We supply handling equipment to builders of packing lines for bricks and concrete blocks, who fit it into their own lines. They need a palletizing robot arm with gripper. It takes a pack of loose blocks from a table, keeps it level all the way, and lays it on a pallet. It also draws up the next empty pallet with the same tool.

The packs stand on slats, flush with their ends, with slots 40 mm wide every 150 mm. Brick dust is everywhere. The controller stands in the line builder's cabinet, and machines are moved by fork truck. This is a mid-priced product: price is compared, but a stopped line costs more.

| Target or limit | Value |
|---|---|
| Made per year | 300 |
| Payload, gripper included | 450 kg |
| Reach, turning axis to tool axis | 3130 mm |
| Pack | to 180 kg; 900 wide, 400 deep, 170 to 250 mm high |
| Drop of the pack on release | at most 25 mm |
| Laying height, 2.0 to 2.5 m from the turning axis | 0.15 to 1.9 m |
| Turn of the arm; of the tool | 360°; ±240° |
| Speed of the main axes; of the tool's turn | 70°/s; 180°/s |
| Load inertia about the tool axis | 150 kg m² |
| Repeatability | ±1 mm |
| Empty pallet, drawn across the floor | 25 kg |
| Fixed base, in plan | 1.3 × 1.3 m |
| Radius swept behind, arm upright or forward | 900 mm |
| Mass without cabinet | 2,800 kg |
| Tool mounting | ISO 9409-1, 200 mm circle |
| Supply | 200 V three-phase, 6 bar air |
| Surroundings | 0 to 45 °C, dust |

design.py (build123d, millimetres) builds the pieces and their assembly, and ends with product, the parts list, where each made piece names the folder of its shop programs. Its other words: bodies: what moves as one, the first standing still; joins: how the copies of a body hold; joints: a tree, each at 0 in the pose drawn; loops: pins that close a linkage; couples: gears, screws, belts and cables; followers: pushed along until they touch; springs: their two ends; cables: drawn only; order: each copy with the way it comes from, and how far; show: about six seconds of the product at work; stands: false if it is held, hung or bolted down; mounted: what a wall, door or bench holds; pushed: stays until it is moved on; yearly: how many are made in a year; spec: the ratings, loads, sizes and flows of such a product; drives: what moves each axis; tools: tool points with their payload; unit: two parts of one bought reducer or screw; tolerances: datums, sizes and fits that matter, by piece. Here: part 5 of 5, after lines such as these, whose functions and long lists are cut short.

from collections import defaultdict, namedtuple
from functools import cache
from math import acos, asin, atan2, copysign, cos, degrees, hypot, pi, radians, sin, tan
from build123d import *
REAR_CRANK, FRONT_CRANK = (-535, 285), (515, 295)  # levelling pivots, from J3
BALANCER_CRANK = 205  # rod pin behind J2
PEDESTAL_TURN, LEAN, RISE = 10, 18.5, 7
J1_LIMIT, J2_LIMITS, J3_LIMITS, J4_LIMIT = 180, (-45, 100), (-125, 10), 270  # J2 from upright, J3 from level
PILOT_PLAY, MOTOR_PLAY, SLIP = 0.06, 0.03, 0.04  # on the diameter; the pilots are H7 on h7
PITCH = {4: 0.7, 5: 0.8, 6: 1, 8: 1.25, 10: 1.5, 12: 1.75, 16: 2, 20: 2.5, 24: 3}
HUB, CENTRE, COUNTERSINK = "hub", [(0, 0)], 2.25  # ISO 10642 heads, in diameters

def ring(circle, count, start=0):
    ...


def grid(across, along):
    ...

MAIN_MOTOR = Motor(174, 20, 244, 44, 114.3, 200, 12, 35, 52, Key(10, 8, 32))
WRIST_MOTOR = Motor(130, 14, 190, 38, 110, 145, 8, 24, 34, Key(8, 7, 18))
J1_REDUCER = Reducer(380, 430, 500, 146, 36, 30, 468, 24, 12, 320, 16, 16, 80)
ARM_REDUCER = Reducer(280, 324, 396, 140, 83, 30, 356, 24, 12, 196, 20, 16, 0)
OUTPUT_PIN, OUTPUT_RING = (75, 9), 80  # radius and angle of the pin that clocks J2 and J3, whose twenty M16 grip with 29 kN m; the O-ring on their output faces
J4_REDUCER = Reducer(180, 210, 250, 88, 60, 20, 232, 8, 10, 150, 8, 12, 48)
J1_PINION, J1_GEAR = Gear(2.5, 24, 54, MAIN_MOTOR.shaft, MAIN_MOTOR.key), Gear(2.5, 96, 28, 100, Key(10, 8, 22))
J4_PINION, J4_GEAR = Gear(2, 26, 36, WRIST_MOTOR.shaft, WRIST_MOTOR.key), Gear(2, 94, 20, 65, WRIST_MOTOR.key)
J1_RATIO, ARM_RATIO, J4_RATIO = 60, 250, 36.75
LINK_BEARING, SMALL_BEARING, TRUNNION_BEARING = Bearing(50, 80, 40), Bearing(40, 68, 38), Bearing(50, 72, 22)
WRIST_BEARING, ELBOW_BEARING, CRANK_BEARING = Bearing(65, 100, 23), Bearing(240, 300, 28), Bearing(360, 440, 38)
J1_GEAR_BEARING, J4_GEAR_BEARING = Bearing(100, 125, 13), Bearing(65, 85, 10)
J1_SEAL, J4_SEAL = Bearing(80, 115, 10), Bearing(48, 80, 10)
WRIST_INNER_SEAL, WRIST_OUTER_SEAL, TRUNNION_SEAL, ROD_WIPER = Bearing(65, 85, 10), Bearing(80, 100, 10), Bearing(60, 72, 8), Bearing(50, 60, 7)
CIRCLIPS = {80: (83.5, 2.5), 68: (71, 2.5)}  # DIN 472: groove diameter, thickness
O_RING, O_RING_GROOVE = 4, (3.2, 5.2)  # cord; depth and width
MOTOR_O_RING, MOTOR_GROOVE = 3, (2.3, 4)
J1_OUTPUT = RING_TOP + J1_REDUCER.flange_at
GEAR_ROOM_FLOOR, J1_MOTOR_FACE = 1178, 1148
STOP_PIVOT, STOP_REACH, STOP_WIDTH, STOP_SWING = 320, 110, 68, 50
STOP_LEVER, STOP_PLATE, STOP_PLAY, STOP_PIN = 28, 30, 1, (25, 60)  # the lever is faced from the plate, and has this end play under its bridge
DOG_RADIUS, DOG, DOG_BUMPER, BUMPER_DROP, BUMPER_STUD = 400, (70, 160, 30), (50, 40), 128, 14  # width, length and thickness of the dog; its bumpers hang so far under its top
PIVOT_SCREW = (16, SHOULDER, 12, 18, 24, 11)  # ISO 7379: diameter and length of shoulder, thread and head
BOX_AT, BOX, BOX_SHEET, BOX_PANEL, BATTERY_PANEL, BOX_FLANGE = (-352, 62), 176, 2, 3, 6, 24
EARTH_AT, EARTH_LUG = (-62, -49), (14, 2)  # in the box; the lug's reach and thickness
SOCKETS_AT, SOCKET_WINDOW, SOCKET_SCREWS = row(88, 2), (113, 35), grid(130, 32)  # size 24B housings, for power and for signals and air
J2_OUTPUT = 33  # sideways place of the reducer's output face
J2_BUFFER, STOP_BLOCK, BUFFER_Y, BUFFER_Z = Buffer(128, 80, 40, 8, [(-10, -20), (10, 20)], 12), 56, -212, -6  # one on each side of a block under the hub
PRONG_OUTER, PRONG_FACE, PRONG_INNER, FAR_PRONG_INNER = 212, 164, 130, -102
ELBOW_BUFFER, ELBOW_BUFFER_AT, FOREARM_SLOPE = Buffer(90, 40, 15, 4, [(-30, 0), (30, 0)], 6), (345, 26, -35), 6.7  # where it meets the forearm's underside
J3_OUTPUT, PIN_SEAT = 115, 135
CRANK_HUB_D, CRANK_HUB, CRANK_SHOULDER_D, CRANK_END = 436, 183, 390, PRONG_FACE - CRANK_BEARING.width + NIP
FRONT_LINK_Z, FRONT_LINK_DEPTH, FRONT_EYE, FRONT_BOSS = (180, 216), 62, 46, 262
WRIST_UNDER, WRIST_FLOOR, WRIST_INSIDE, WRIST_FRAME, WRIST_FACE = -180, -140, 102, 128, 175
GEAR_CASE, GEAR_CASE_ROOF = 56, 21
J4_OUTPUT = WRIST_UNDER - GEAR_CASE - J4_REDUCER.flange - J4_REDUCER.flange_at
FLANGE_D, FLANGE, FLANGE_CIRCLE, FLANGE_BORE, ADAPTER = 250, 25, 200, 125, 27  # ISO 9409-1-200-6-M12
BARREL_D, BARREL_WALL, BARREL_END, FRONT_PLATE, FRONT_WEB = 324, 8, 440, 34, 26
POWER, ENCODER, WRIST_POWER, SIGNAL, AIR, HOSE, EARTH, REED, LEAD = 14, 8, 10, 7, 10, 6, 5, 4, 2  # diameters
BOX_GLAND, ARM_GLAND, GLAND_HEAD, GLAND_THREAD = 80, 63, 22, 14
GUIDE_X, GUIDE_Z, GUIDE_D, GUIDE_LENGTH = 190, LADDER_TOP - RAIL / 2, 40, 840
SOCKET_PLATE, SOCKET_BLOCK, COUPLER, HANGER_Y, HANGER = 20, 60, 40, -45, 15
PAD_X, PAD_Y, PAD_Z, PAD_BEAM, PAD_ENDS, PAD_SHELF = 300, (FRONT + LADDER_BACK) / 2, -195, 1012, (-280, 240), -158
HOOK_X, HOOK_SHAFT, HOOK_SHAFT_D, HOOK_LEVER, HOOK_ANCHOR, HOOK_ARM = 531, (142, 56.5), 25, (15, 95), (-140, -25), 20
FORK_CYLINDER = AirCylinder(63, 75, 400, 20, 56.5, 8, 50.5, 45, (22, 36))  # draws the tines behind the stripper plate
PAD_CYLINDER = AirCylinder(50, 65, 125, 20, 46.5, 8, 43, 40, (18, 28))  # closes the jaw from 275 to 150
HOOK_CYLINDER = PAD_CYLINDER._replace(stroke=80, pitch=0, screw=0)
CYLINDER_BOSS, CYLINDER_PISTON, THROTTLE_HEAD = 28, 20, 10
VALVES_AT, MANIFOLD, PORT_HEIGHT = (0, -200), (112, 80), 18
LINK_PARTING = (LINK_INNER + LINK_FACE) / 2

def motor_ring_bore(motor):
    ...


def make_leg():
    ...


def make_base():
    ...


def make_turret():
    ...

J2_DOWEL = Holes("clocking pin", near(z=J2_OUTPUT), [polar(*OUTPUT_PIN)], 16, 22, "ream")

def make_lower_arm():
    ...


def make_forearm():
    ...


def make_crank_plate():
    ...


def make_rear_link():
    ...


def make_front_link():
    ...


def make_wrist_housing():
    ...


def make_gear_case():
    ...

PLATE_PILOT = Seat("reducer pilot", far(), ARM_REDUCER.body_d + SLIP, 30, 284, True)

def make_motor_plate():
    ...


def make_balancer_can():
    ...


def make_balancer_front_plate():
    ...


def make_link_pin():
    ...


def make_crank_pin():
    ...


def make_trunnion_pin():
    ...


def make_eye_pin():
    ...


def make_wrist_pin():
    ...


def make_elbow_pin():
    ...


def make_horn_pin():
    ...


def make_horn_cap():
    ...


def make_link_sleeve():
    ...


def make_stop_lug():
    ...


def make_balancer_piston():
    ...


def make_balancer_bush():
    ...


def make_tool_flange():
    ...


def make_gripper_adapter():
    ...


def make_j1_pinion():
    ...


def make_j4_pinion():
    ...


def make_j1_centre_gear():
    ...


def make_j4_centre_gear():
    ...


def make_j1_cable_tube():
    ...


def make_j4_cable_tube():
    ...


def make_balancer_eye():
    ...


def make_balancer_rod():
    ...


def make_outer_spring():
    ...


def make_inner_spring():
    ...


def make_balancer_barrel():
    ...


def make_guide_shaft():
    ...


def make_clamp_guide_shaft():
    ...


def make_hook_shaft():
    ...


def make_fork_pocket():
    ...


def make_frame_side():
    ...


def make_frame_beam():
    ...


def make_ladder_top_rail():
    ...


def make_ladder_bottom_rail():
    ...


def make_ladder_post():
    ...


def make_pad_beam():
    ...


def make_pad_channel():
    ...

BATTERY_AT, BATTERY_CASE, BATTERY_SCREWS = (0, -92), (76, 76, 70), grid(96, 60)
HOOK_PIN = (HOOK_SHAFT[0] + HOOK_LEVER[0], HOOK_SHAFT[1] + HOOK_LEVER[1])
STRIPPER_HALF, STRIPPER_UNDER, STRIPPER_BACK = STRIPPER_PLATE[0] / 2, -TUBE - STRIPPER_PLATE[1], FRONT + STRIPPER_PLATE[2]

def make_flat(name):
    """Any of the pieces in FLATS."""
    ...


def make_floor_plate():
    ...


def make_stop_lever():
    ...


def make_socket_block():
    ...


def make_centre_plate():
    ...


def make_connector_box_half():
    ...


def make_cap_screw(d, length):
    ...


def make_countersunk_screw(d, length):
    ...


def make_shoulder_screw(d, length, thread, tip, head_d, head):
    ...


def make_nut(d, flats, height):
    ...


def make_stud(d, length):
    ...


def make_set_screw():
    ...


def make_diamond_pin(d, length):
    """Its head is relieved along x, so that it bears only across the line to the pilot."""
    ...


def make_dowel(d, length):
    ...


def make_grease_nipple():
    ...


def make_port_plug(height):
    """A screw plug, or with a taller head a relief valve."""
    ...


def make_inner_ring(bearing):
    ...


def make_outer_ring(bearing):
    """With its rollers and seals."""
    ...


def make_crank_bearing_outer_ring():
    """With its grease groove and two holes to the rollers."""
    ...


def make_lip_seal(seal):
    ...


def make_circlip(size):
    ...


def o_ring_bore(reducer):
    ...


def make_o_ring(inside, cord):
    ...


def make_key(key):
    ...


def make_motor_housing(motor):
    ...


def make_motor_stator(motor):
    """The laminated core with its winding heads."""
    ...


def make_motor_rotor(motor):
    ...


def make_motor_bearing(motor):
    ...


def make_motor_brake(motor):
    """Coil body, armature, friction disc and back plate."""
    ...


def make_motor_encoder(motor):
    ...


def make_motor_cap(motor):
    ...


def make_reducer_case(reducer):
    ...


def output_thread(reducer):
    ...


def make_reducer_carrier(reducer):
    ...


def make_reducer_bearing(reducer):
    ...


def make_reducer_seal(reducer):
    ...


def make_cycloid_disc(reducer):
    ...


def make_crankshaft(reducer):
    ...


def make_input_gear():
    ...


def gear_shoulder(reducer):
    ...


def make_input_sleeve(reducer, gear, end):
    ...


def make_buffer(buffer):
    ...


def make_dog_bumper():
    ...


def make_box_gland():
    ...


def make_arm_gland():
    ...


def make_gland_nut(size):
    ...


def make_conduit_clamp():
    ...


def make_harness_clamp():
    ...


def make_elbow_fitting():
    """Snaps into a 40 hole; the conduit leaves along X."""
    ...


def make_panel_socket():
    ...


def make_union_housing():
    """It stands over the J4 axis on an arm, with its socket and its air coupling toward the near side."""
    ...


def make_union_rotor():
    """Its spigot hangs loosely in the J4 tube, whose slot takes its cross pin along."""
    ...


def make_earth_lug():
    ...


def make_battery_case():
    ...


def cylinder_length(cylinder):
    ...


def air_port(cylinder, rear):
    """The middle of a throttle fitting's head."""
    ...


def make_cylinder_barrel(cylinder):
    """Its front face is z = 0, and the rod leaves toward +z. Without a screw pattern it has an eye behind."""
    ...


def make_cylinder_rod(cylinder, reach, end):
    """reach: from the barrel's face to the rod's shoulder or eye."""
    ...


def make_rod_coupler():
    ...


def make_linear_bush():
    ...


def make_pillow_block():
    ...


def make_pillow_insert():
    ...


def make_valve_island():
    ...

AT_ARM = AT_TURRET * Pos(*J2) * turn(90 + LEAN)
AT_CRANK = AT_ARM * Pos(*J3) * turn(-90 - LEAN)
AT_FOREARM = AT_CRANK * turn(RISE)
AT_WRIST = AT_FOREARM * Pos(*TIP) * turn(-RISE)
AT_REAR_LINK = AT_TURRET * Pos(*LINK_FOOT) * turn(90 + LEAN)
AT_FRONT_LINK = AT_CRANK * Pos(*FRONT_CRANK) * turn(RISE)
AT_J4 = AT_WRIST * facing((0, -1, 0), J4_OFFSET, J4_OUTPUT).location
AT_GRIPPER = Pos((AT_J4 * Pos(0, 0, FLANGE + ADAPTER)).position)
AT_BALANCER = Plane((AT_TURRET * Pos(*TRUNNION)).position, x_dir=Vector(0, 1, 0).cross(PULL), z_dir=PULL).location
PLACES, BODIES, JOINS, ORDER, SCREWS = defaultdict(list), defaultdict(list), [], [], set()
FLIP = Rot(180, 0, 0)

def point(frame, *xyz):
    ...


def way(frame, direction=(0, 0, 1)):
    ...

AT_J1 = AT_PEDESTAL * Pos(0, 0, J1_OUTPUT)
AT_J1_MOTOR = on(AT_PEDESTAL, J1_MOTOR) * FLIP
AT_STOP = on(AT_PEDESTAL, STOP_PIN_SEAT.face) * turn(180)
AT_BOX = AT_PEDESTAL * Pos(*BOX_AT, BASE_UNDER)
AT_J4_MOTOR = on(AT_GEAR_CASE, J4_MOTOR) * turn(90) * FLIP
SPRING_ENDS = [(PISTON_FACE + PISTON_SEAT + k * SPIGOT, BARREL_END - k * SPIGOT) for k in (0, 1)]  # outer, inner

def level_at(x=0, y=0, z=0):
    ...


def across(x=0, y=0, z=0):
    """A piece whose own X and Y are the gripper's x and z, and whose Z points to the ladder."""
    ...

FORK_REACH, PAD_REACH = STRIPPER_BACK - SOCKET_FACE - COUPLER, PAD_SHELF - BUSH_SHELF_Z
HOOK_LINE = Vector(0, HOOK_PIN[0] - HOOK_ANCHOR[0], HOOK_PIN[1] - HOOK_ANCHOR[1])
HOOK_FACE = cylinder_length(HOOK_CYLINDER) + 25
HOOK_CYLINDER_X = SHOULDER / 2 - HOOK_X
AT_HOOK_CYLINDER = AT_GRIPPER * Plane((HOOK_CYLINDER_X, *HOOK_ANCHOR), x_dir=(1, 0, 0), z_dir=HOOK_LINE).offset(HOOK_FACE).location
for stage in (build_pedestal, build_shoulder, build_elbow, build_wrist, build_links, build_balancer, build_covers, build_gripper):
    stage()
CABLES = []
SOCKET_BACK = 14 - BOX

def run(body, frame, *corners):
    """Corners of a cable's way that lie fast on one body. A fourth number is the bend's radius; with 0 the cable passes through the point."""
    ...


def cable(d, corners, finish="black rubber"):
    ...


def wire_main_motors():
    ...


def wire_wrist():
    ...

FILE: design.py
def wire_box():
    """The earth lead, and both leads of the battery."""
    x, y = EARTH_AT[0] + EARTH_LUG[0], EARTH_AT[1]
    cable(EARTH, run("pedestal", AT_BOX, (x, y, SOCKET_BACK), (x, y, -14)), "#7fae2c plastic")
    back = BATTERY_CASE[2] - BOX / 2
    for pole in (-1, 1):
        cable(LEAD, run("pedestal", AT_BOX, (back - 14 + 4 * pole, 16 - 4 * pole, BATTERY_AT[1] - BATTERY_CASE[1] / 2), (back - 14 + 4 * pole, 16 - 4 * pole, -146), (back - 14 + 4 * pole, SOCKETS_AT[1], -146), (back - 14 + 4 * pole, SOCKETS_AT[1], SOCKET_BACK)))


def pipe_gripper():
    (x, y), (half, deep) = VALVES_AT, (MANIFOLD[0] / 2, MANIFOLD[1] / 2)
    for k in (0, 1):
        across_x, _, z = air_port(FORK_CYLINDER, k)
        lane, throttle = y - 28 + 14 * k, STRIPPER_BACK - z + (0.5 - k) * FORK_CYLINDER.throttle[0]
        cable(HOSE, run("gripper", AT_GRIPPER, (x + half, lane, PORT_HEIGHT), (172, lane, PORT_HEIGHT), (172, lane, -42), (across_x, lane, GUIDE_Z), (across_x, throttle, GUIDE_Z)))
        across_x, _, z = air_port(HOOK_CYLINDER, k)
        cable(HOSE, run("gripper", AT_GRIPPER, (x - half, y + 14 - 28 * k, PORT_HEIGHT), (-260, y + 14 - 28 * k, PORT_HEIGHT, 150))
              + run("hook cylinder", AT_HOOK_CYLINDER, (across_x + 90, 0, z, 60), (across_x + THROTTLE_HEAD, 0, z)))
        across_x, _, z = air_port(PAD_CYLINDER, k)
        for side, cylinder in zip((-1, 1), PLACES["Clamp cylinder"]):
            entry = [(across_x + 70, 0, z, 60), (across_x + THROTTLE_HEAD, 0, z)] if k else [(across_x, 0, PAD_SHELF - PORT_HEIGHT + 30, 40), (across_x, 0, z - PAD_CYLINDER.throttle[0] / 2)]
            cable(HOSE, run("gripper", AT_GRIPPER, (x + side * (30 - 18 * k), y - deep, PORT_HEIGHT), (x + side * (30 - 18 * k), PAD_Y + 14 - 14 * k, PORT_HEIGHT, 40)) + run("gripper", cylinder, *entry))


def wire_reed_switches():
    (x, y), z = VALVES_AT, 42
    cable(REED, run("gripper", AT_GRIPPER, (x - 47, y - 30, z), (-172, y - 30, z), (-172, y - 30, -42), (-70, y - 30, GUIDE_Z), (1 - FORK_CYLINDER.side / 2, y - 30, GUIDE_Z)))
    wall, middle = HOOK_CYLINDER.side / 2 - 1, -cylinder_length(HOOK_CYLINDER) / 2
    cable(REED, run("gripper", AT_GRIPPER, (x - 47, y, z), (-260, y, z, 150)) + run("hook cylinder", AT_HOOK_CYLINDER, (wall + 100, 0, middle, 60), (wall, 0, middle)))
    wall, middle = PAD_CYLINDER.side / 2 - 1, PAD_SHELF - PORT_HEIGHT
    for side, cylinder in zip((-1, 1), PLACES["Clamp cylinder"]):
        cable(REED, run("gripper", AT_GRIPPER, (x + side * 40, y - 38, z), (x + side * 40, PAD_Y + 24, z, 40)) + run("gripper", cylinder, (wall + 70, 0, middle, 60), (wall, 0, middle)))


for stage in (wire_main_motors, wire_wrist, wire_box, pipe_gripper, wire_reed_switches):
    stage()


def copies(name, piece):
    return [place * piece for place in PLACES[name]]


if __name__ == "__main__":
    assembly = Compound(children=[
        *copies("Floor plate", make_floor_plate()),  # Floor plate
        *copies("Leg", make_leg()),  # Leg
        *copies("Foot screw", make_countersunk_screw(16, 55)),  # Foot screw
        *copies("Dowel 16x40", make_dowel(16, 40)),  # Dowel 16x40
        *copies("Base", make_base()),  # Base
        *copies("Screw M16x65", make_cap_screw(16, 65)),  # Screw M16x65
        *copies("Pocket bracket", make_flat("Pocket bracket")),  # Pocket bracket
        *copies("Fork pocket", make_fork_pocket()),  # Fork pocket
        *copies("Screw M16x50", make_cap_screw(16, 50)),  # Screw M16x50
        *copies("Stop pin", make_dowel(*STOP_PIN)),  # Stop pin
        *copies("Stop lever", make_stop_lever()),  # Stop lever
        *copies("Stop lug", make_stop_lug()),  # Stop lug
        *copies("Stop bridge", make_flat("Stop bridge")),  # Stop bridge
        *copies("Shoulder screw", make_shoulder_screw(*PIVOT_SCREW)),  # Shoulder screw
        *copies("J1 gear bearing outer ring", make_outer_ring(J1_GEAR_BEARING)),  # J1 gear bearing outer ring
        *copies("J1 gear bearing inner ring", make_inner_ring(J1_GEAR_BEARING)),  # J1 gear bearing inner ring
        *copies("J1 reducer case", make_reducer_case(J1_REDUCER)),  # J1 reducer case
        *copies("J1 reducer seal", make_reducer_seal(J1_REDUCER)),  # J1 reducer seal
        *copies("J1 reducer carrier", make_reducer_carrier(J1_REDUCER)),  # J1 reducer carrier
        *copies("J1 reducer main bearing", make_reducer_bearing(J1_REDUCER)),  # J1 reducer main bearing
        *copies("J1 reducer disc", make_cycloid_disc(J1_REDUCER)),  # J1 reducer disc
        *copies("J1 reducer crankshaft", make_crankshaft(J1_REDUCER)),  # J1 reducer crankshaft
        *copies("J1 reducer input sleeve", make_input_sleeve(J1_REDUCER, J1_GEAR, GEAR_ROOM_FLOOR - J1_GEAR_BEARING.width - J1_OUTPUT)),  # J1 reducer input sleeve
        *copies("J1 O-ring", make_o_ring(o_ring_bore(J1_REDUCER), O_RING)),  # J1 O-ring
        *copies("J1 cable tube", make_j1_cable_tube()),  # J1 cable tube
        *copies("Key 10x22", make_key(J1_GEAR.key)),  # Key 10x22
        *copies("J1 centre gear", make_j1_centre_gear()),  # J1 centre gear
        *copies("Screw M12x50", make_cap_screw(12, 50)),  # Screw M12x50
        *copies("J1 tube seal", make_lip_seal(J1_SEAL)),  # J1 tube seal
        *copies("Main motor O-ring", make_o_ring(motor_ring_bore(MAIN_MOTOR), MOTOR_O_RING)),  # Main motor O-ring
        *copies("Main motor housing", make_motor_housing(MAIN_MOTOR)),  # Main motor housing
        *copies("Main motor stator", make_motor_stator(MAIN_MOTOR)),  # Main motor stator
        *copies("Main motor brake", make_motor_brake(MAIN_MOTOR)),  # Main motor brake
        *copies("Main motor encoder", make_motor_encoder(MAIN_MOTOR)),  # Main motor encoder
        *copies("Main motor cap", make_motor_cap(MAIN_MOTOR)),  # Main motor cap
        *copies("Main motor bearing", make_motor_bearing(MAIN_MOTOR)),  # Main motor bearing
        *copies("Main motor rotor", make_motor_rotor(MAIN_MOTOR)),  # Main motor rotor
        *copies("Key 10x32", make_key(MAIN_MOTOR.key)),  # Key 10x32
        *copies("J1 pinion", make_j1_pinion()),  # J1 pinion
        *copies("J1 pinion retainer", make_flat("J1 pinion retainer")),  # J1 pinion retainer
        *copies("Screw M8x20", make_cap_screw(8, 20)),  # Screw M8x20
        *copies("Screw M12x35", make_cap_screw(12, 35)),  # Screw M12x35
        *copies("Grease nipple", make_grease_nipple()),  # Grease nipple
        *copies("Relief valve", make_port_plug(14)),  # Relief valve
        *copies("Screw plug", make_port_plug(5)),  # Screw plug
        *copies("Earth lug", make_earth_lug()),  # Earth lug
        *copies("Screw M6x12", make_cap_screw(6, 12)),  # Screw M6x12
        *copies("Connector box half", make_connector_box_half()),  # Connector box half
        *copies("Connector panel", make_flat("Connector panel")),  # Connector panel
        *copies("Battery panel", make_flat("Battery panel")),  # Battery panel
        *copies("Box gland", make_box_gland()),  # Box gland
        *copies("Box gland nut", make_gland_nut(BOX_GLAND)),  # Box gland nut
        *copies("Power socket", make_panel_socket()),  # Power socket
        *copies("Signal socket", make_panel_socket()),  # Signal socket
        *copies("Screw M4x12", make_cap_screw(4, 12)),  # Screw M4x12
        *copies("Nut M4", make_nut(4, 7, 3.2)),  # Nut M4
        *copies("Battery case", make_battery_case()),  # Battery case
        *copies("Turret", make_turret()),  # Turret
        *copies("Stop dog", make_flat("Stop dog")),  # Stop dog
        *copies("Screw M12x80", make_cap_screw(12, 80)),  # Screw M12x80
        *copies("Dog bumper", make_dog_bumper()),  # Dog bumper
        *copies("Screw M20x60", make_cap_screw(20, 60)),  # Screw M20x60
        *copies("Link bearing outer ring", make_outer_ring(LINK_BEARING)),  # Link bearing outer ring
        *copies("Link bearing inner ring", make_inner_ring(LINK_BEARING)),  # Link bearing inner ring
        *copies("Circlip 80", make_circlip(80)),  # Circlip 80
        *copies("Circlip 68", make_circlip(68)),  # Circlip 68
        *copies("Buffer", make_buffer(J2_BUFFER)),  # Buffer
        *copies("Clamp bar", make_flat("Clamp bar")),  # Clamp bar
        *copies("Conduit clamp", make_conduit_clamp()),  # Conduit clamp
        *copies("Harness clamp", make_harness_clamp()),  # Harness clamp
        *copies("Clamp strap", make_flat("Clamp strap")),  # Clamp strap
        *copies("Screw M8x80", make_cap_screw(8, 80)),  # Screw M8x80
        *copies("Arm reducer case", make_reducer_case(ARM_REDUCER)),  # Arm reducer case
        *copies("Arm reducer seal", make_reducer_seal(ARM_REDUCER)),  # Arm reducer seal
        *copies("Arm reducer carrier", make_reducer_carrier(ARM_REDUCER)),  # Arm reducer carrier
        *copies("Arm reducer main bearing", make_reducer_bearing(ARM_REDUCER)),  # Arm reducer main bearing
        *copies("Arm reducer disc", make_cycloid_disc(ARM_REDUCER)),  # Arm reducer disc
        *copies("Arm reducer crankshaft", make_crankshaft(ARM_REDUCER)),  # Arm reducer crankshaft
        *copies("Arm O-ring", make_o_ring(o_ring_bore(ARM_REDUCER), O_RING)),  # Arm O-ring
        *copies("Motor plate", make_motor_plate()),  # Motor plate
        *copies("Screw M12x110", make_cap_screw(12, 110)),  # Screw M12x110
        *copies("Lower arm", make_lower_arm()),  # Lower arm
        *copies("Output O-ring", make_o_ring(OUTPUT_RING, MOTOR_O_RING)),  # Output O-ring
        *copies("Elbow buffer", make_buffer(ELBOW_BUFFER)),  # Elbow buffer
        *copies("Zero plate", make_flat("Zero plate")),  # Zero plate
        *copies("Screw M4x10", make_cap_screw(4, 10)),  # Screw M4x10
        *copies("Washer ring", make_flat("Washer ring")),  # Washer ring
        *copies("Diamond pin", make_diamond_pin(J2_DOWEL.d, 40)),  # Diamond pin
        *copies("Screw M16x70", make_cap_screw(16, 70)),  # Screw M16x70
        *copies("Arm reducer input gear", make_input_gear()),  # Arm reducer input gear
        *copies("Screw M8x45", make_cap_screw(8, 45)),  # Screw M8x45
        *copies("Crank bearing outer ring", make_crank_bearing_outer_ring()),  # Crank bearing outer ring
        *copies("Crank bearing inner ring", make_inner_ring(CRANK_BEARING)),  # Crank bearing inner ring
        *copies("Bearing retainer", make_flat("Bearing retainer")),  # Bearing retainer
        *copies("Countersunk screw M8x30", make_countersunk_screw(8, 30)),  # Countersunk screw M8x30
        *copies("Crank plate", make_crank_plate()),  # Crank plate
        *copies("Journal retainer", make_flat("Journal retainer")),  # Journal retainer
        *copies("Forearm", make_forearm()),  # Forearm
        *copies("Elbow bearing outer ring", make_outer_ring(ELBOW_BEARING)),  # Elbow bearing outer ring
        *copies("Elbow bearing inner ring", make_inner_ring(ELBOW_BEARING)),  # Elbow bearing inner ring
        *copies("Wrist bearing outer ring", make_outer_ring(WRIST_BEARING)),  # Wrist bearing outer ring
        *copies("Wrist bearing inner ring", make_inner_ring(WRIST_BEARING)),  # Wrist bearing inner ring
        *copies("Wrist inner seal", make_lip_seal(WRIST_INNER_SEAL)),  # Wrist inner seal
        *copies("Wrist outer seal", make_lip_seal(WRIST_OUTER_SEAL)),  # Wrist outer seal
        *copies("Elbow retainer", make_flat("Elbow retainer")),  # Elbow retainer
        *copies("Countersunk screw M8x20", make_countersunk_screw(8, 20)),  # Countersunk screw M8x20
        *copies("Screw M8x90", make_cap_screw(8, 90)),  # Screw M8x90
        *copies("Nut M8", make_nut(8, 13, 6.8)),  # Nut M8
        *copies("Elbow pin", make_elbow_pin()),  # Elbow pin
        *copies("Screw M8x25", make_cap_screw(8, 25)),  # Screw M8x25
        *copies("Gear case", make_gear_case()),  # Gear case
        *copies("J4 gear bearing outer ring", make_outer_ring(J4_GEAR_BEARING)),  # J4 gear bearing outer ring
        *copies("J4 gear bearing inner ring", make_inner_ring(J4_GEAR_BEARING)),  # J4 gear bearing inner ring
        *copies("J4 reducer case", make_reducer_case(J4_REDUCER)),  # J4 reducer case
        *copies("J4 reducer seal", make_reducer_seal(J4_REDUCER)),  # J4 reducer seal
        *copies("J4 reducer carrier", make_reducer_carrier(J4_REDUCER)),  # J4 reducer carrier
        *copies("J4 reducer main bearing", make_reducer_bearing(J4_REDUCER)),  # J4 reducer main bearing
        *copies("J4 reducer disc", make_cycloid_disc(J4_REDUCER)),  # J4 reducer disc
        *copies("J4 reducer crankshaft", make_crankshaft(J4_REDUCER)),  # J4 reducer crankshaft
        *copies("J4 reducer input sleeve", make_input_sleeve(J4_REDUCER, J4_GEAR, J4_OUTPUT - WRIST_UNDER + GEAR_CASE_ROOF - J4_GEAR_BEARING.width)),  # J4 reducer input sleeve
        *copies("J4 O-ring", make_o_ring(o_ring_bore(J4_REDUCER), O_RING)),  # J4 O-ring
        *copies("J4 cable tube", make_j4_cable_tube()),  # J4 cable tube
        *copies("Key 8x18", make_key(WRIST_MOTOR.key)),  # Key 8x18
        *copies("J4 centre gear", make_j4_centre_gear()),  # J4 centre gear
        *copies("Screw M10x35", make_cap_screw(10, 35)),  # Screw M10x35
        *copies("J4 tube seal", make_lip_seal(J4_SEAL)),  # J4 tube seal
        *copies("Wrist motor O-ring", make_o_ring(motor_ring_bore(WRIST_MOTOR), MOTOR_O_RING)),  # Wrist motor O-ring
        *copies("Wrist housing", make_wrist_housing()),  # Wrist housing
        *copies("Dowel 10x24", make_dowel(10, 24)),  # Dowel 10x24

        *copies("Rotary union", make_union_housing()),  # Rotary union
        *copies("Rotary union rotor", make_union_rotor()),  # Rotary union rotor
        *copies("Screw M12x60", make_cap_screw(12, 60)),  # Screw M12x60
        *copies("Drain O-ring", make_o_ring(9, 2)),  # Drain O-ring
        *copies("Wrist motor housing", make_motor_housing(WRIST_MOTOR)),  # Wrist motor housing
        *copies("Wrist motor stator", make_motor_stator(WRIST_MOTOR)),  # Wrist motor stator
        *copies("Wrist motor brake", make_motor_brake(WRIST_MOTOR)),  # Wrist motor brake
        *copies("Wrist motor encoder", make_motor_encoder(WRIST_MOTOR)),  # Wrist motor encoder
        *copies("Wrist motor cap", make_motor_cap(WRIST_MOTOR)),  # Wrist motor cap
        *copies("Wrist motor bearing", make_motor_bearing(WRIST_MOTOR)),  # Wrist motor bearing
        *copies("Wrist motor rotor", make_motor_rotor(WRIST_MOTOR)),  # Wrist motor rotor
        *copies("J4 pinion", make_j4_pinion()),  # J4 pinion
        *copies("J4 pinion retainer", make_flat("J4 pinion retainer")),  # J4 pinion retainer
        *copies("Tool flange", make_tool_flange()),  # Tool flange
        *copies("Screw M12x30", make_cap_screw(12, 30)),  # Screw M12x30
        *copies("Flange dowel", make_dowel(12, 55)),  # Flange dowel
        *copies("Wrist shim", make_flat("Wrist shim")),  # Wrist shim
        *copies("Wrist pin", make_wrist_pin()),  # Wrist pin
        *copies("Screw M10x25", make_cap_screw(10, 25)),  # Screw M10x25
        *copies("Rear link", make_rear_link()),  # Rear link
        *copies("Link pin", make_link_pin()),  # Link pin
        *copies("Screw M10x30", make_cap_screw(10, 30)),  # Screw M10x30
        *copies("Link sleeve", make_link_sleeve()),  # Link sleeve
        *copies("Screw M16x45", make_cap_screw(16, 45)),  # Screw M16x45
        *copies("Pivot bearing outer ring", make_outer_ring(SMALL_BEARING)),  # Pivot bearing outer ring
        *copies("Pivot bearing inner ring", make_inner_ring(SMALL_BEARING)),  # Pivot bearing inner ring
        *copies("Front link", make_front_link()),  # Front link
        *copies("Crank pin", make_crank_pin()),  # Crank pin
        *copies("Pin retainer", make_flat("Pin retainer")),  # Pin retainer
        *copies("Horn pin", make_horn_pin()),  # Horn pin
        *copies("Horn cap", make_horn_cap()),  # Horn cap
        *copies("Balancer can", make_balancer_can()),  # Balancer can
        *copies("Trunnion bearing outer ring", make_outer_ring(TRUNNION_BEARING)),  # Trunnion bearing outer ring
        *copies("Trunnion bearing inner ring", make_inner_ring(TRUNNION_BEARING)),  # Trunnion bearing inner ring
        *copies("Trunnion seal", make_lip_seal(TRUNNION_SEAL)),  # Trunnion seal
        *copies("Balancer rod", make_balancer_rod()),  # Balancer rod
        *copies("Balancer piston", make_balancer_piston()),  # Balancer piston
        *copies("Outer spring", make_outer_spring()),  # Outer spring
        *copies("Inner spring", make_inner_spring()),  # Inner spring
        *copies("Balancer front plate", make_balancer_front_plate()),  # Balancer front plate
        *copies("Balancer bush", make_balancer_bush()),  # Balancer bush
        *copies("Screw M6x60", make_cap_screw(6, 60)),  # Screw M6x60
        *copies("Rod wiper", make_lip_seal(ROD_WIPER)),  # Rod wiper
        *copies("Balancer barrel", make_balancer_barrel()),  # Balancer barrel
        *copies("Eye stud", make_stud(24, 65)),  # Eye stud
        *copies("Balancer eye", make_balancer_eye()),  # Balancer eye
        *copies("Tie rod", make_stud(16, 425)),  # Tie rod
        *copies("Tie nut", make_nut(16, 24, 14.8)),  # Tie nut
        *copies("Balancer cover", make_flat("Balancer cover")),  # Balancer cover
        *copies("Screw M6x16", make_cap_screw(6, 16)),  # Screw M6x16
        *copies("Trunnion pin", make_trunnion_pin()),  # Trunnion pin
        *copies("Eye pin", make_eye_pin()),  # Eye pin
        *copies("J2 cable grip", make_flat("J2 cable grip")),  # J2 cable grip
        *copies("Side cover", make_flat("Side cover")),  # Side cover
        *copies("Lower cover", make_flat("Lower cover")),  # Lower cover
        *copies("Fitting plate", make_flat("Fitting plate")),  # Fitting plate
        *copies("Elbow fitting", make_elbow_fitting()),  # Elbow fitting
        *copies("Cable bracket", make_flat("Cable bracket")),  # Cable bracket
        *copies("Elbow cover", make_flat("Elbow cover")),  # Elbow cover
        *copies("Shoulder cover", make_flat("Shoulder cover")),  # Shoulder cover
        *copies("Arm gland", make_arm_gland()),  # Arm gland
        *copies("Arm gland nut", make_gland_nut(ARM_GLAND)),  # Arm gland nut
        *copies("Wrist cable grip", make_flat("Wrist cable grip")),  # Wrist cable grip
        *copies("Wrist cover", make_flat("Wrist cover")),  # Wrist cover
        *copies("Centre plate", make_centre_plate()),  # Centre plate
        *copies("Frame beam", make_frame_beam()),  # Frame beam
        *copies("Frame side", make_frame_side()),  # Frame side
        *copies("Frame cap", make_flat("Frame cap")),  # Frame cap
        *copies("Bearing pad", make_flat("Bearing pad")),  # Bearing pad
        *copies("Anchor lug", make_flat("Anchor lug")),  # Anchor lug
        *copies("Stripper plate", make_flat("Stripper plate")),  # Stripper plate
        *copies("Cylinder shelf", make_flat("Cylinder shelf")),  # Cylinder shelf
        *copies("Stripper bracket", make_flat("Stripper bracket")),  # Stripper bracket
        *copies("Guide bracket", make_flat("Guide bracket")),  # Guide bracket
        *copies("Guide hanger", make_flat("Guide hanger")),  # Guide hanger
        *copies("Guide foot", make_flat("Guide foot")),  # Guide foot
        *copies("Screw M8x16", make_cap_screw(8, 16)),  # Screw M8x16
        *copies("Screw M8x35", make_cap_screw(8, 35)),  # Screw M8x35
        *copies("Screw M16x35", make_cap_screw(16, 35)),  # Screw M16x35
        *copies("Linear bush", make_linear_bush()),  # Linear bush
        *copies("Clamp guide shaft", make_clamp_guide_shaft()),  # Clamp guide shaft
        *copies("Fork cylinder", make_cylinder_barrel(FORK_CYLINDER)),  # Fork cylinder
        *copies("Fork cylinder rod", make_cylinder_rod(FORK_CYLINDER, FORK_REACH, "stud")),  # Fork cylinder rod
        *copies("Clamp cylinder", make_cylinder_barrel(PAD_CYLINDER)),  # Clamp cylinder
        *copies("Clamp cylinder rod", make_cylinder_rod(PAD_CYLINDER, PAD_REACH, "thread")),  # Clamp cylinder rod
        *copies("Pad channel", make_pad_channel()),  # Pad channel
        *copies("Pad beam", make_pad_beam()),  # Pad beam
        *copies("Pad arm", make_flat("Pad arm")),  # Pad arm
        *copies("Bush shelf", make_flat("Bush shelf")),  # Bush shelf
        *copies("Grip pad", make_flat("Grip pad")),  # Grip pad
        *copies("Ladder top rail", make_ladder_top_rail()),  # Ladder top rail
        *copies("Ladder post", make_ladder_post()),  # Ladder post
        *copies("Ladder bottom rail", make_ladder_bottom_rail()),  # Ladder bottom rail
        *copies("Top rail cap", make_flat("Top rail cap")),  # Top rail cap
        *copies("Bottom rail cap", make_flat("Bottom rail cap")),  # Bottom rail cap
        *copies("Ladder plate", make_flat("Ladder plate")),  # Ladder plate
        *copies("Tine strip", make_flat("Tine strip")),  # Tine strip
        *copies("Socket plate", make_flat("Socket plate")),  # Socket plate
        *copies("Socket block", make_socket_block()),  # Socket block
        *copies("Rod coupler", make_rod_coupler()),  # Rod coupler
        *copies("Guide shaft", make_guide_shaft()),  # Guide shaft
        *copies("Tine", make_flat("Tine")),  # Tine
        *copies("Hook shaft", make_hook_shaft()),  # Hook shaft
        *copies("Hook arm", make_flat("Hook arm")),  # Hook arm
        *copies("Pallet hook", make_flat("Pallet hook")),  # Pallet hook
        *copies("Pillow block", make_pillow_block()),  # Pillow block
        *copies("Pillow block insert", make_pillow_insert()),  # Pillow block insert
        *copies("Set screw", make_set_screw()),  # Set screw
        *copies("Hook cylinder", make_cylinder_barrel(HOOK_CYLINDER)),  # Hook cylinder
        *copies("Hook cylinder rod", make_cylinder_rod(HOOK_CYLINDER, HOOK_LINE.length - HOOK_FACE, "eye")),  # Hook cylinder rod
        *copies("Valve island", make_valve_island()),  # Valve island
        *copies("Gripper adapter", make_gripper_adapter()),  # Gripper adapter
        *copies("Screw M12x70", make_cap_screw(12, 70)),  # Screw M12x70
    ])

# ================================================================ product
YELLOW, DARK, GREY, BLACK, STEEL = "#e6c019 paint", "#45474b paint", "#787b7d paint", "blackened steel", "steel"
MADE = {
    ("cast iron", DARK): ["Leg", "Base"],
    ("cast iron", YELLOW): ["Turret", "Crank plate", "Motor plate", "Balancer can", "Balancer front plate"],
    ("aluminium A356", YELLOW): ["Lower arm", "Forearm", "Rear link", "Front link", "Wrist housing"],
    ("aluminium 6061-T6", YELLOW): ["Gear case", "Wrist cover"],
    ("aluminium 6061-T6", "aluminium"): ["Gripper adapter", "Horn cap"],
    ("alloy steel 42CrMo4", BLACK): ["Link pin", "Crank pin", "Trunnion pin", "Eye pin", "Wrist pin", "Horn pin"],
    ("alloy steel 42CrMo4", DARK): ["Stop lever"],
    ("steel C45", BLACK): ["Elbow pin", "Link sleeve", "J1 cable tube", "J4 cable tube", "Balancer piston", "Tool flange", "Washer ring"],
    ("case-hardening steel 16MnCr5", STEEL): ["J1 pinion", "J4 pinion", "J1 centre gear", "J4 centre gear"],
    ("hardened shaft steel", STEEL): ["Guide shaft", "Clamp guide shaft"],
    ("hardened shaft steel", "chrome"): ["Balancer rod"],
    ("phosphor bronze", "bronze"): ["Balancer bush"],
    ("structural steel S355", BLACK): ["Stop lug", "Balancer eye", "Pin retainer", "J1 pinion retainer", "J4 pinion retainer", "Bearing retainer", "Journal retainer", "Elbow retainer"],
    ("steel DC01", STEEL): ["Wrist shim"],
    ("structural steel S355", DARK): ["Pocket bracket", "Stop dog", "Stop bridge"],
    ("mild steel S235", "#1c1c1c paint"): ["Balancer barrel"],
    ("mild steel S235", DARK): ["Floor plate", "Fork pocket", "Connector box half", "Connector panel", "Battery panel", "Clamp bar", "Clamp strap"],
    ("mild steel S235", YELLOW): ["Side cover", "Lower cover", "Fitting plate", "Zero plate", "Shoulder cover", "Elbow cover", "Balancer cover", "Cable bracket"],
    ("mild steel S235", GREY): ["Centre plate", "Frame beam", "Frame side", "Frame cap", "Bearing pad", "Anchor lug", "Stripper plate", "Cylinder shelf", "Ladder top rail", "Ladder bottom rail",
                                "Ladder post", "Top rail cap", "Bottom rail cap", "Ladder plate", "Tine strip", "Socket plate", "Pad beam", "Pad channel", "Pad arm", "Bush shelf",
                                "Stripper bracket", "Guide hanger", "Guide bracket", "Guide foot", "Socket block"],
    ("structural steel S355", GREY): ["Tine", "Hook shaft", "Hook arm", "Pallet hook"],
    ("spring steel", BLACK): ["Outer spring", "Inner spring"],
    ("rubber NBR", "black rubber"): ["Grip pad", "J2 cable grip", "Wrist cable grip"],
}


def threads(points, d, z0, z1, male=False):
    return [{"male": male, "d": d, "pitch": PITCH[d], "from": [x, y, z0], "to": [x, y, z1]} for x, y in points]


def gland_pieces(name, size):
    def thread(male, z):
        return [{"male": male, "d": size, "pitch": 1.5, "from": [0, 0, 0], "to": [0, 0, z]}]

    return {name: bought(f"split cable gland M{size} with a slit multi-hole insert, strain relief, IP54", "black plastic", "PA6-GF30", threads=thread(True, -GLAND_THREAD)),
            f"{name} nut": bought(f"split lock nut M{size} x 1.5", "black plastic", "PA6-GF30", threads=thread(False, 8))}


def bought(name, finish=STEEL, material="steel", **more):
    return {"bought": name, "finish": finish, "material": material, **more}


def motor_pieces(size, motor, name, grams):
    looks = {"housing": "#1b1b1b paint", "stator": "copper", "rotor": STEEL, "bearing": STEEL, "brake": "zinc steel", "encoder": "black plastic", "cap": "#c8323c plastic"}
    pieces = {f"{size} motor {part}": bought(name, finish, grams=mass) for (part, finish), mass in zip(looks.items(), grams)}
    pieces[f"{size} motor rotor"]["threads"] = threads(CENTRE, 8, motor.shaft_length, motor.shaft_length - 24)
    return pieces


def reducer_pieces(size, reducer, name, grams):
    parts = ["case", "carrier", "main bearing", "disc", "crankshaft", "seal", "input sleeve" if reducer.bore else "input gear"]
    pieces = {f"{size} reducer {part}": bought(name, BLACK if part in ("case", "carrier") else STEEL, grams=mass) for part, mass in zip(parts, grams)}
    pieces[f"{size} reducer carrier"]["threads"] = threads(ring(reducer.out_circle, reducer.out_screws), reducer.out_screw, 0, -output_thread(reducer))
    pieces[f"{size} reducer seal"].update(finish="black rubber", material="rubber NBR")
    return pieces


def cylinder_pieces(name, cylinder, grams, rod_threads=()):
    label = f"ISO 15552 air cylinder {cylinder.bore} x {cylinder.stroke}, 6 bar, with reed switches, throttles and a rod end made to order"
    tapped = threads(grid(cylinder.pitch, cylinder.pitch), cylinder.screw, 0, -18) if cylinder.pitch else []
    return {name: bought(label, "aluminium", "aluminium", grams=grams, threads=tapped), f"{name} rod": bought(label, "chrome", grams=600, threads=list(rod_threads))}


BEARINGS = {"Link bearing": ("sealed cylindrical roller bearing NNF5010-2LS", LINK_BEARING), "Pivot bearing": ("sealed cylindrical roller bearing NNF5008-2LS", SMALL_BEARING),
            "Trunnion bearing": ("cylindrical roller bearing NNC4910", TRUNNION_BEARING), "Wrist bearing": ("tapered roller bearing 32013", WRIST_BEARING),
            "Elbow bearing": ("ball bearing 61848-2RS", ELBOW_BEARING), "Crank bearing": ("crossed roller bearing with seals and a grease groove, series 18, 330 kN static,", CRANK_BEARING),
            "J1 gear bearing": ("ball bearing 61820", J1_GEAR_BEARING), "J4 gear bearing": ("ball bearing 61813", J4_GEAR_BEARING)}
LIP_SEALS = {"J1 tube seal": J1_SEAL, "J4 tube seal": J4_SEAL, "Wrist inner seal": WRIST_INNER_SEAL, "Wrist outer seal": WRIST_OUTER_SEAL, "Trunnion seal": TRUNNION_SEAL}
RUBBER = ("black rubber", "rubber NBR")
LOCKS = {(6, 12): "nylon patch"}  # liquid thread lock would crack the battery case
J1_STAGE, J4_STAGE = J1_GEAR.teeth / J1_PINION.teeth, J4_GEAR.teeth / J4_PINION.teeth
FORWARD, RAISING, UPRIGHT = [0, 1, 0], [0, -1, 0], [0, 0, 1]


def hinge(name, parent, body, frame, axis, **more):
    return {"name": name, "type": "hinge", "on": parent, "moves": body, "at": point(frame, 0, 0, 0), "axis": axis, **more}


def slide(name, parent, body, frame, **more):
    return {"name": name, "type": "slide", "on": parent, "moves": body, "at": point(frame, 0, 0, 0), "axis": way(frame), **more}


product = {
    "name": "Palletizing robot arm, four axes, 450 kg, with fork gripper",
    "yearly": 300,
    "pieces": {
        **{name: {"folder": name.lower().replace(" ", "_"), "material": material, "finish": finish} for (material, finish), names in MADE.items() for name in names},
        **{f"Screw M{d}x{length}": {"bought": f"ISO4762 M{d}x{length} class 12.9 {LOCKS.get((d, length), 'thread lock')}", "finish": BLACK} for d, length in sorted(SCREWS)},
        **motor_pieces("Main", MAIN_MOTOR, "AC servo motor 200 V 5.5 kW, 40 N m continuous to 1300 rpm, 115 N m peak, top speed 3000 rpm, with 70 N m brake, shaft seal and absolute encoder", (6200, 12000, 9000, 330, 4200, 400, 450)),
        **motor_pieces("Wrist", WRIST_MOTOR, "AC servo motor 200 V 2.5 kW, 9 N m continuous to 2600 rpm, 32 N m peak, top speed 4000 rpm, with 12 N m brake, shaft seal and absolute encoder", (3100, 4000, 3500, 190, 1900, 300, 250)),
        **reducer_pieces("J1", J1_REDUCER, "hollow cycloidal reducer 60:1, 4900 N m, with angular-contact main bearings for 34 kN m", (30000, 66000, 2000, 12500, 1900, 150, 1800)),
        **reducer_pieces("Arm", ARM_REDUCER, "cycloidal reducer 250:1, 7000 N m at 15 rpm, 9700 N m at 5 rpm, 17500 N m peak, with angular-contact main bearings for 15 kN m", (20700, 34500, 1300, 6500, 2300, 110, 600)),
        **reducer_pieces("J4", J4_REDUCER, "hollow cycloidal reducer RV-100C 36.75:1, 980 N m, with angular-contact main bearings for 2450 N m", (5300, 8700, 360, 1500, 220, 40, 500)),
        **{f"{name} {part} ring": bought("{} {} x {} x {}".format(label, *size)) for name, (label, size) in BEARINGS.items() for part in ("inner", "outer")},
        **{f"{size} O-ring": {"bought": f"ORING {o_ring_bore(reducer)}x{O_RING}"} for size, reducer in (("J1", J1_REDUCER), ("Arm", ARM_REDUCER), ("J4", J4_REDUCER))},
        **{f"{size} motor O-ring": {"bought": f"ORING {motor_ring_bore(motor)}x{MOTOR_O_RING}"} for size, motor in (("Main", MAIN_MOTOR), ("Wrist", WRIST_MOTOR))},
        **{name: bought("radial lip seal {} x {} x {}".format(*seal), *RUBBER) for name, seal in LIP_SEALS.items()},
        **{f"Circlip {size}": bought(f"DIN 472 circlip {size}", BLACK, "spring steel", flexible=True) for size in CIRCLIPS},
        **{f"Key {key.width}x{key.length}": bought("DIN 6885 A parallel key {} x {} x {}".format(*key)) for key in (MAIN_MOTOR.key, WRIST_MOTOR.key, J1_GEAR.key)},
        **cylinder_pieces("Fork cylinder", FORK_CYLINDER, 3300, threads(CENTRE, 16, FORK_REACH, FORK_REACH + 18, True)),
        **cylinder_pieces("Clamp cylinder", PAD_CYLINDER, 1450, threads(CENTRE, 12, PAD_REACH, PAD_REACH - 20)),
        **cylinder_pieces("Hook cylinder", HOOK_CYLINDER, 1300),
        "Foot screw": bought("countersunk socket screw M16, 55 long, class 10.9, thread lock", BLACK, threads=threads(CENTRE, 16, -10, -55, True)),
        "Set screw": {"bought": "ISO4026 M6x6 thread lock", "finish": BLACK},
        **{f"Nut M{d}": {"bought": f"ISO4032 M{d}", "finish": BLACK} for d in (4, 8)},
        **{f"Countersunk screw M8x{length}": {"bought": f"ISO10642 M8x{length} class 10.9 thread lock", "finish": BLACK} for length in (20, 30)},
        **{f"Dowel {size}": {"bought": f"ISO2338 {size}"} for size in ("10x24", "16x40")},
        "Output O-ring": {"bought": f"ORING {OUTPUT_RING}x{MOTOR_O_RING}"},
        "Drain O-ring": {"bought": "ORING 9x2"},
        "Rod wiper": bought("rod wiper seal {} x {} x {}, metal case".format(*ROD_WIPER), *RUBBER),
        "Earth lug": bought("angled crimp ring lug M6, 6 mm2", "copper", "copper"),
        "Diamond pin": bought("diamond locating pin 16 x 40, hardened"),
        "Flange dowel": {"bought": "ISO2338 12x55"},
        "Tie rod": {"bought": "ROD M16x425 class 8.8 thread lock", "finish": BLACK},
        "Tie nut": {"bought": "ISO4032 M16", "finish": BLACK},
        "Eye stud": {"bought": "ROD M24x65 class 8.8 thread lock"},
        "Rod coupler": bought("self-aligning rod coupler M16", "zinc steel", threads=threads(CENTRE, 16, 0, 22) + threads(CENTRE, 16, COUPLER, COUPLER + 18, True)),
        "Stop pin": {"bought": "ISO2338 {}x{}".format(*STOP_PIN)},
        "Shoulder screw": bought("ISO 7379 shoulder screw 16 x 25, thread lock", BLACK, threads=threads(CENTRE, 12, 0, -18, True)),
        "Grease nipple": bought("DIN 71412 grease nipple M10", "zinc steel", threads=threads(CENTRE, 10, 0, -8, True)),
        "Relief valve": bought("grease relief fitting M10, opens at 0.2 bar", "zinc steel", threads=threads(CENTRE, 10, 0, -8, True)),
        "Screw plug": bought("hexagon screw plug M10 with thread sealant", "zinc steel", threads=threads(CENTRE, 10, 0, -8, True)),
        "Buffer": bought("polyurethane stop buffer 128 x 80 x 40, 95 Shore A, on a steel plate", "black rubber", "steel", grams=1000),
        "Elbow buffer": bought("polyurethane stop buffer 90 x 40 x 15 on a steel plate", "black rubber", "steel", grams=160),
        "Dog bumper": bought("polyurethane bumper 50 x 40, 90 Shore A, with an M10 stud", "black rubber", "TPU", threads=threads(CENTRE, 10, 0, -BUMPER_STUD, True)),
        **gland_pieces("Box gland", BOX_GLAND),
        **gland_pieces("Arm gland", ARM_GLAND),
        "Power socket": bought("keyed modular panel socket 24B, 600 V: 9 contacts of 70 A, 3 of 40 A, 8 of 10 A and earth", "zinc steel", "aluminium", grams=650),
        "Signal socket": bought("keyed modular panel socket 24B, 72 shielded signal contacts and an air coupling", "zinc steel", "aluminium", grams=500),
        **{name: bought("rotary union with slip ring: one air way, 10 bar, and 12 rings, 24 V 2 A, with a keyed socket and a self-closing air coupling", "aluminium", "aluminium")
           for name in ("Rotary union", "Rotary union rotor")},
        "Battery case": bought("battery case with four 1.5 V C cells, 6 V encoder backup", "black plastic", "ABS", grams=420),
        "Conduit clamp": bought("split conduit clamp 36", "#3a3a3c plastic", "PA6-GF30"),
        "Harness clamp": bought("split cable clamp with a slit rubber insert, 2 x 10 and 2 x 7", "#3a3a3c plastic", "PA6-GF30"),
        "Elbow fitting": bought("90 degree conduit fitting 36, snap-in", "#2c2c2e plastic", "PA6"),
        "Linear bush": bought("self-aligning linear ball bush 40 x 60 x 80 with a square flange"),
        "Pillow block": bought("pillow block bearing UCP205", DARK, "cast iron"),
        "Pillow block insert": bought("pillow block bearing UCP205", threads=[{"male": False, "d": 6, "pitch": 1, "from": [0, 19, 22.5], "to": [0, HOOK_SHAFT_D / 2, 22.5]}]),
        "Valve island": bought("valve island, three 5/2 solenoid valves 24 V 2 W with check valves, inputs and a 3 bar regulator for the top clamp", "aluminium", "aluminium", grams=1100),
    },
    "bodies": dict(BODIES),
    "joins": JOINS,
    # The controller keeps the elbow within ELBOW_LIMITS, which sets the 3130 reach, and keeps the gripper off turret, pedestal and floor.
    "joints": [
        hinge("J1", "pedestal", "turret", AT_J1, UPRIGHT, range=[PEDESTAL_TURN - J1_LIMIT, PEDESTAL_TURN + J1_LIMIT]),
        hinge("J2", "turret", "lower arm", AT_ARM * Pos(0, 0, J2_OUTPUT), FORWARD, range=[limit + LEAN for limit in J2_LIMITS], after={"J3": -20 - RISE}),
        hinge("crank pivot", "lower arm", "crank plate", AT_CRANK * Pos(0, 0, (CRANK_END + PRONG_FACE) / 2), FORWARD),
        hinge("J3", "crank plate", "forearm", AT_FOREARM * Pos(0, 0, J3_OUTPUT), RAISING, range=[limit - RISE for limit in J3_LIMITS], after={"J2": 68 + LEAN, "J4": 90}),
        hinge("wrist pivot", "forearm", "wrist", AT_WRIST, FORWARD),
        hinge("J4", "wrist", "gripper", AT_J4, UPRIGHT, range=[-J4_LIMIT, J4_LIMIT]),
        hinge("rear link pivot", "turret", "rear link", AT_REAR_LINK * Pos(0, 0, LINK_PARTING), FORWARD),
        hinge("front link pivot", "crank plate", "front link", AT_FRONT_LINK * Pos(0, 0, sum(FRONT_LINK_Z) / 2), FORWARD),
        hinge("trunnion", "turret", "balancer", AT_BALANCER, FORWARD),
        slide("balancer stroke", "balancer", "balancer rod", AT_BALANCER * Pos(0, 0, BARREL_END)),
        hinge("J1 stop swing", "pedestal", "J1 stop", AT_STOP, UPRIGHT, range=[-STOP_SWING, STOP_SWING]),
        hinge("J1 gear", "pedestal", "J1 gear", AT_J1 * Pos(0, 0, gear_shoulder(J1_REDUCER)), UPRIGHT),
        hinge("J1 rotor", "pedestal", "J1 rotor", AT_J1_MOTOR, UPRIGHT),
        hinge("J2 rotor", "turret", "J2 rotor", PLACES["Main motor rotor"][1], FORWARD),
        hinge("J3 rotor", "crank plate", "J3 rotor", PLACES["Main motor rotor"][2], RAISING),
        hinge("J4 gear", "wrist", "J4 gear", AT_J4 * Pos(0, 0, gear_shoulder(J4_REDUCER)), UPRIGHT),
        hinge("J4 rotor", "wrist", "J4 rotor", AT_J4_MOTOR, UPRIGHT),
        slide("fork", "gripper", "fork", across(0, STRIPPER_BACK, GUIDE_Z), range=[0, FORK_CYLINDER.stroke]),
        slide("top clamp", "gripper", "top clamp", level_at(0, PAD_Y, PAD_SHELF) * FLIP, range=[0, PAD_CYLINDER.stroke]),
        hinge("hook swing", "gripper", "hooks", level_at(0, *HOOK_SHAFT), [1, 0, 0]),
        hinge("hook anchor", "gripper", "hook cylinder", level_at(HOOK_CYLINDER_X, *HOOK_ANCHOR), [1, 0, 0]),
        slide("hook stroke", "hook cylinder", "hook rod", AT_HOOK_CYLINDER, range=[-HOOK_CYLINDER.stroke, 0]),
    ],
    "loops": [
        {"between": ["rear link", "crank plate"], "at": point(AT_CRANK, *REAR_CRANK, LINK_PARTING), "axis": FORWARD},
        {"between": ["front link", "wrist"], "at": point(AT_WRIST, *FRONT_CRANK, sum(FRONT_LINK_Z) / 2), "axis": FORWARD},
        {"between": ["balancer rod", "lower arm"], "at": point(AT_ARM, 0, BALANCER_CRANK, 0), "axis": FORWARD},
        {"between": ["hook rod", "hooks"], "at": point(AT_GRIPPER, HOOK_CYLINDER_X, *HOOK_PIN), "axis": [1, 0, 0]},
    ],
    "couples": [
        {"follows": "J1 gear", "drive": "J1", "ratio": -J1_RATIO, "between": ["J1 reducer input sleeve-1", "J1 reducer crankshaft-1"], "unit": True},
        {"follows": "J1 rotor", "drive": "J1 gear", "ratio": -J1_STAGE, "between": ["J1 pinion-1", "J1 centre gear-1"]},
        {"follows": "J2 rotor", "drive": "J2", "ratio": ARM_RATIO, "between": ["Arm reducer input gear-1", "Arm reducer crankshaft-1"], "unit": True},
        {"follows": "J3 rotor", "drive": "J3", "ratio": ARM_RATIO, "between": ["Arm reducer input gear-2", "Arm reducer crankshaft-4"], "unit": True},
        {"follows": "J4 gear", "drive": "J4", "ratio": -J4_RATIO, "between": ["J4 reducer input sleeve-1", "J4 reducer crankshaft-1"], "unit": True},
        {"follows": "J4 rotor", "drive": "J4 gear", "ratio": -J4_STAGE, "between": ["J4 pinion-1", "J4 centre gear-1"]},
    ],
    "followers": [{"joint": "J1 stop swing", "between": ["Stop lug-1", "Dog bumper-1", "Dog bumper-2"], "pushed": True}],
    "springs": [{"copy": name, "from": ["balancer", point(AT_BALANCER, 0, 0, end)], "to": ["balancer rod", point(AT_BALANCER, 0, 0, start)]}
                for name, (start, end) in zip(("Outer spring-1", "Inner spring-1"), SPRING_ENDS)],
    "drives": [  # rated and peak: the lesser of motor x ratio x 0.88 and the reducer's own rating; cylinders by their rod side
        # J2 and J3 give their rated torque without a break up to 30 degrees a second (5.2 kW); faster moves draw on the motor's peak curve.
        {"joint": "J1", "by": ["Main motor stator-1", "Main motor rotor-1"], "rated": 4900, "peak": 12250, "speed": 70, "brake": True},
        {"joint": "J2", "by": ["Main motor stator-2", "Main motor rotor-2"], "rated": 8800, "peak": 17500, "speed": 70, "brake": True},
        {"joint": "J3", "by": ["Main motor stator-3", "Main motor rotor-3"], "rated": 8800, "peak": 17500, "speed": 70, "brake": True},
        {"joint": "J4", "by": ["Wrist motor stator-1", "Wrist motor rotor-1"], "rated": 980, "peak": 2450, "speed": 180, "brake": True},
        {"joint": "fork", "by": ["Fork cylinder-1", "Fork cylinder rod-1"], "rated": 1500, "peak": 1680, "speed": 300},
        {"joint": "top clamp", "by": ["Clamp cylinder-1", "Clamp cylinder rod-1"], "rated": 900, "peak": 990, "speed": 200},
        {"joint": "hook stroke", "by": ["Hook cylinder-1", "Hook cylinder rod-1"], "rated": 900, "peak": 990, "speed": 150},
    ],
    "tools": [{"on": "Tool flange-1", "at": point(AT_J4, 0, 0, FLANGE), "payload_kg": 450}],  # the gripper counts toward it
    # The controller stands in a remote cabinet with the amplifiers, contactors and stop buttons, and plugs into the power socket, where each phase and brake lead has its own contact,
    # and into the signal socket, which also takes the 6 bar air.
    # Rails: 200 V three-phase, 70 A peak for each main motor and 35 A for J4, from the amplifiers; 90 V 0.6 A for each brake, in its motor's power cable;
    # 5 V 0.3 A and 6 V backup from the battery case for each encoder, in its own cable; 24 V 0.5 A and eight signals for valves and reed switches, in the tool cable.
    "cables": CABLES,
    # The pedestal lies on its side while its foot screws go in, a press holds the springs while the tie nuts go on, a jack holds the rod out while its eye is pinned,
    # and the harness is drawn in before clamps and covers. Only the gripper's harness clamp is loosened again, with the top clamp lowered, to take the tool's two lines once the gripper hangs on the arm. The order lists only the pieces
    "order": ORDER,
    "show": [
        {"move": {"J1": 15, "J2": 50, "J3": -55, "J4": -15, "fork": FORK_CYLINDER.stroke, "hook stroke": -80}, "seconds": 1.3},
        {"move": {"fork": 0, "top clamp": 85}, "seconds": 0.6},
        {"move": {"J2": 20, "J3": -20}, "seconds": 0.8},
        {"move": {"J1": -90, "J4": 90, "J2": 78, "J3": -48}, "seconds": 1.7},
        {"move": {"fork": FORK_CYLINDER.stroke, "top clamp": 0}, "seconds": 0.6},
        {"move": {"J1": 0, "J2": 0, "J3": 0, "J4": 0, "fork": 0, "hook stroke": 0}, "seconds": 1.7},
    ],
    "tolerances": {
        "Motor plate": {"features": [{"at": [PLATE_PILOT.d / 2, 0, PLATE_PILOT.depth / 2], "size": "H7"}]},
        "Tool flange": {"features": [{"at": [FLANGE_BORE / 2, 0, FLANGE - 4], "size": "H7"}]},
        "Gripper adapter": {"features": [{"at": [(FLANGE_BORE - SLIP) / 2, 0, -3], "size": "h7"}]},
        "together": [["Gear case", "Wrist housing"]],  # screwed up before their dowel holes are finished
    },
    "stands": False,
    "mounted": ["Floor plate-1"],  # by the site's twelve M20 anchors
    "spec": {"grams": 2310000 + 205000, "volts": 200, "celsius": [0, 45], "mates": [["Tool flange-1", "PCD 200"]]},
}
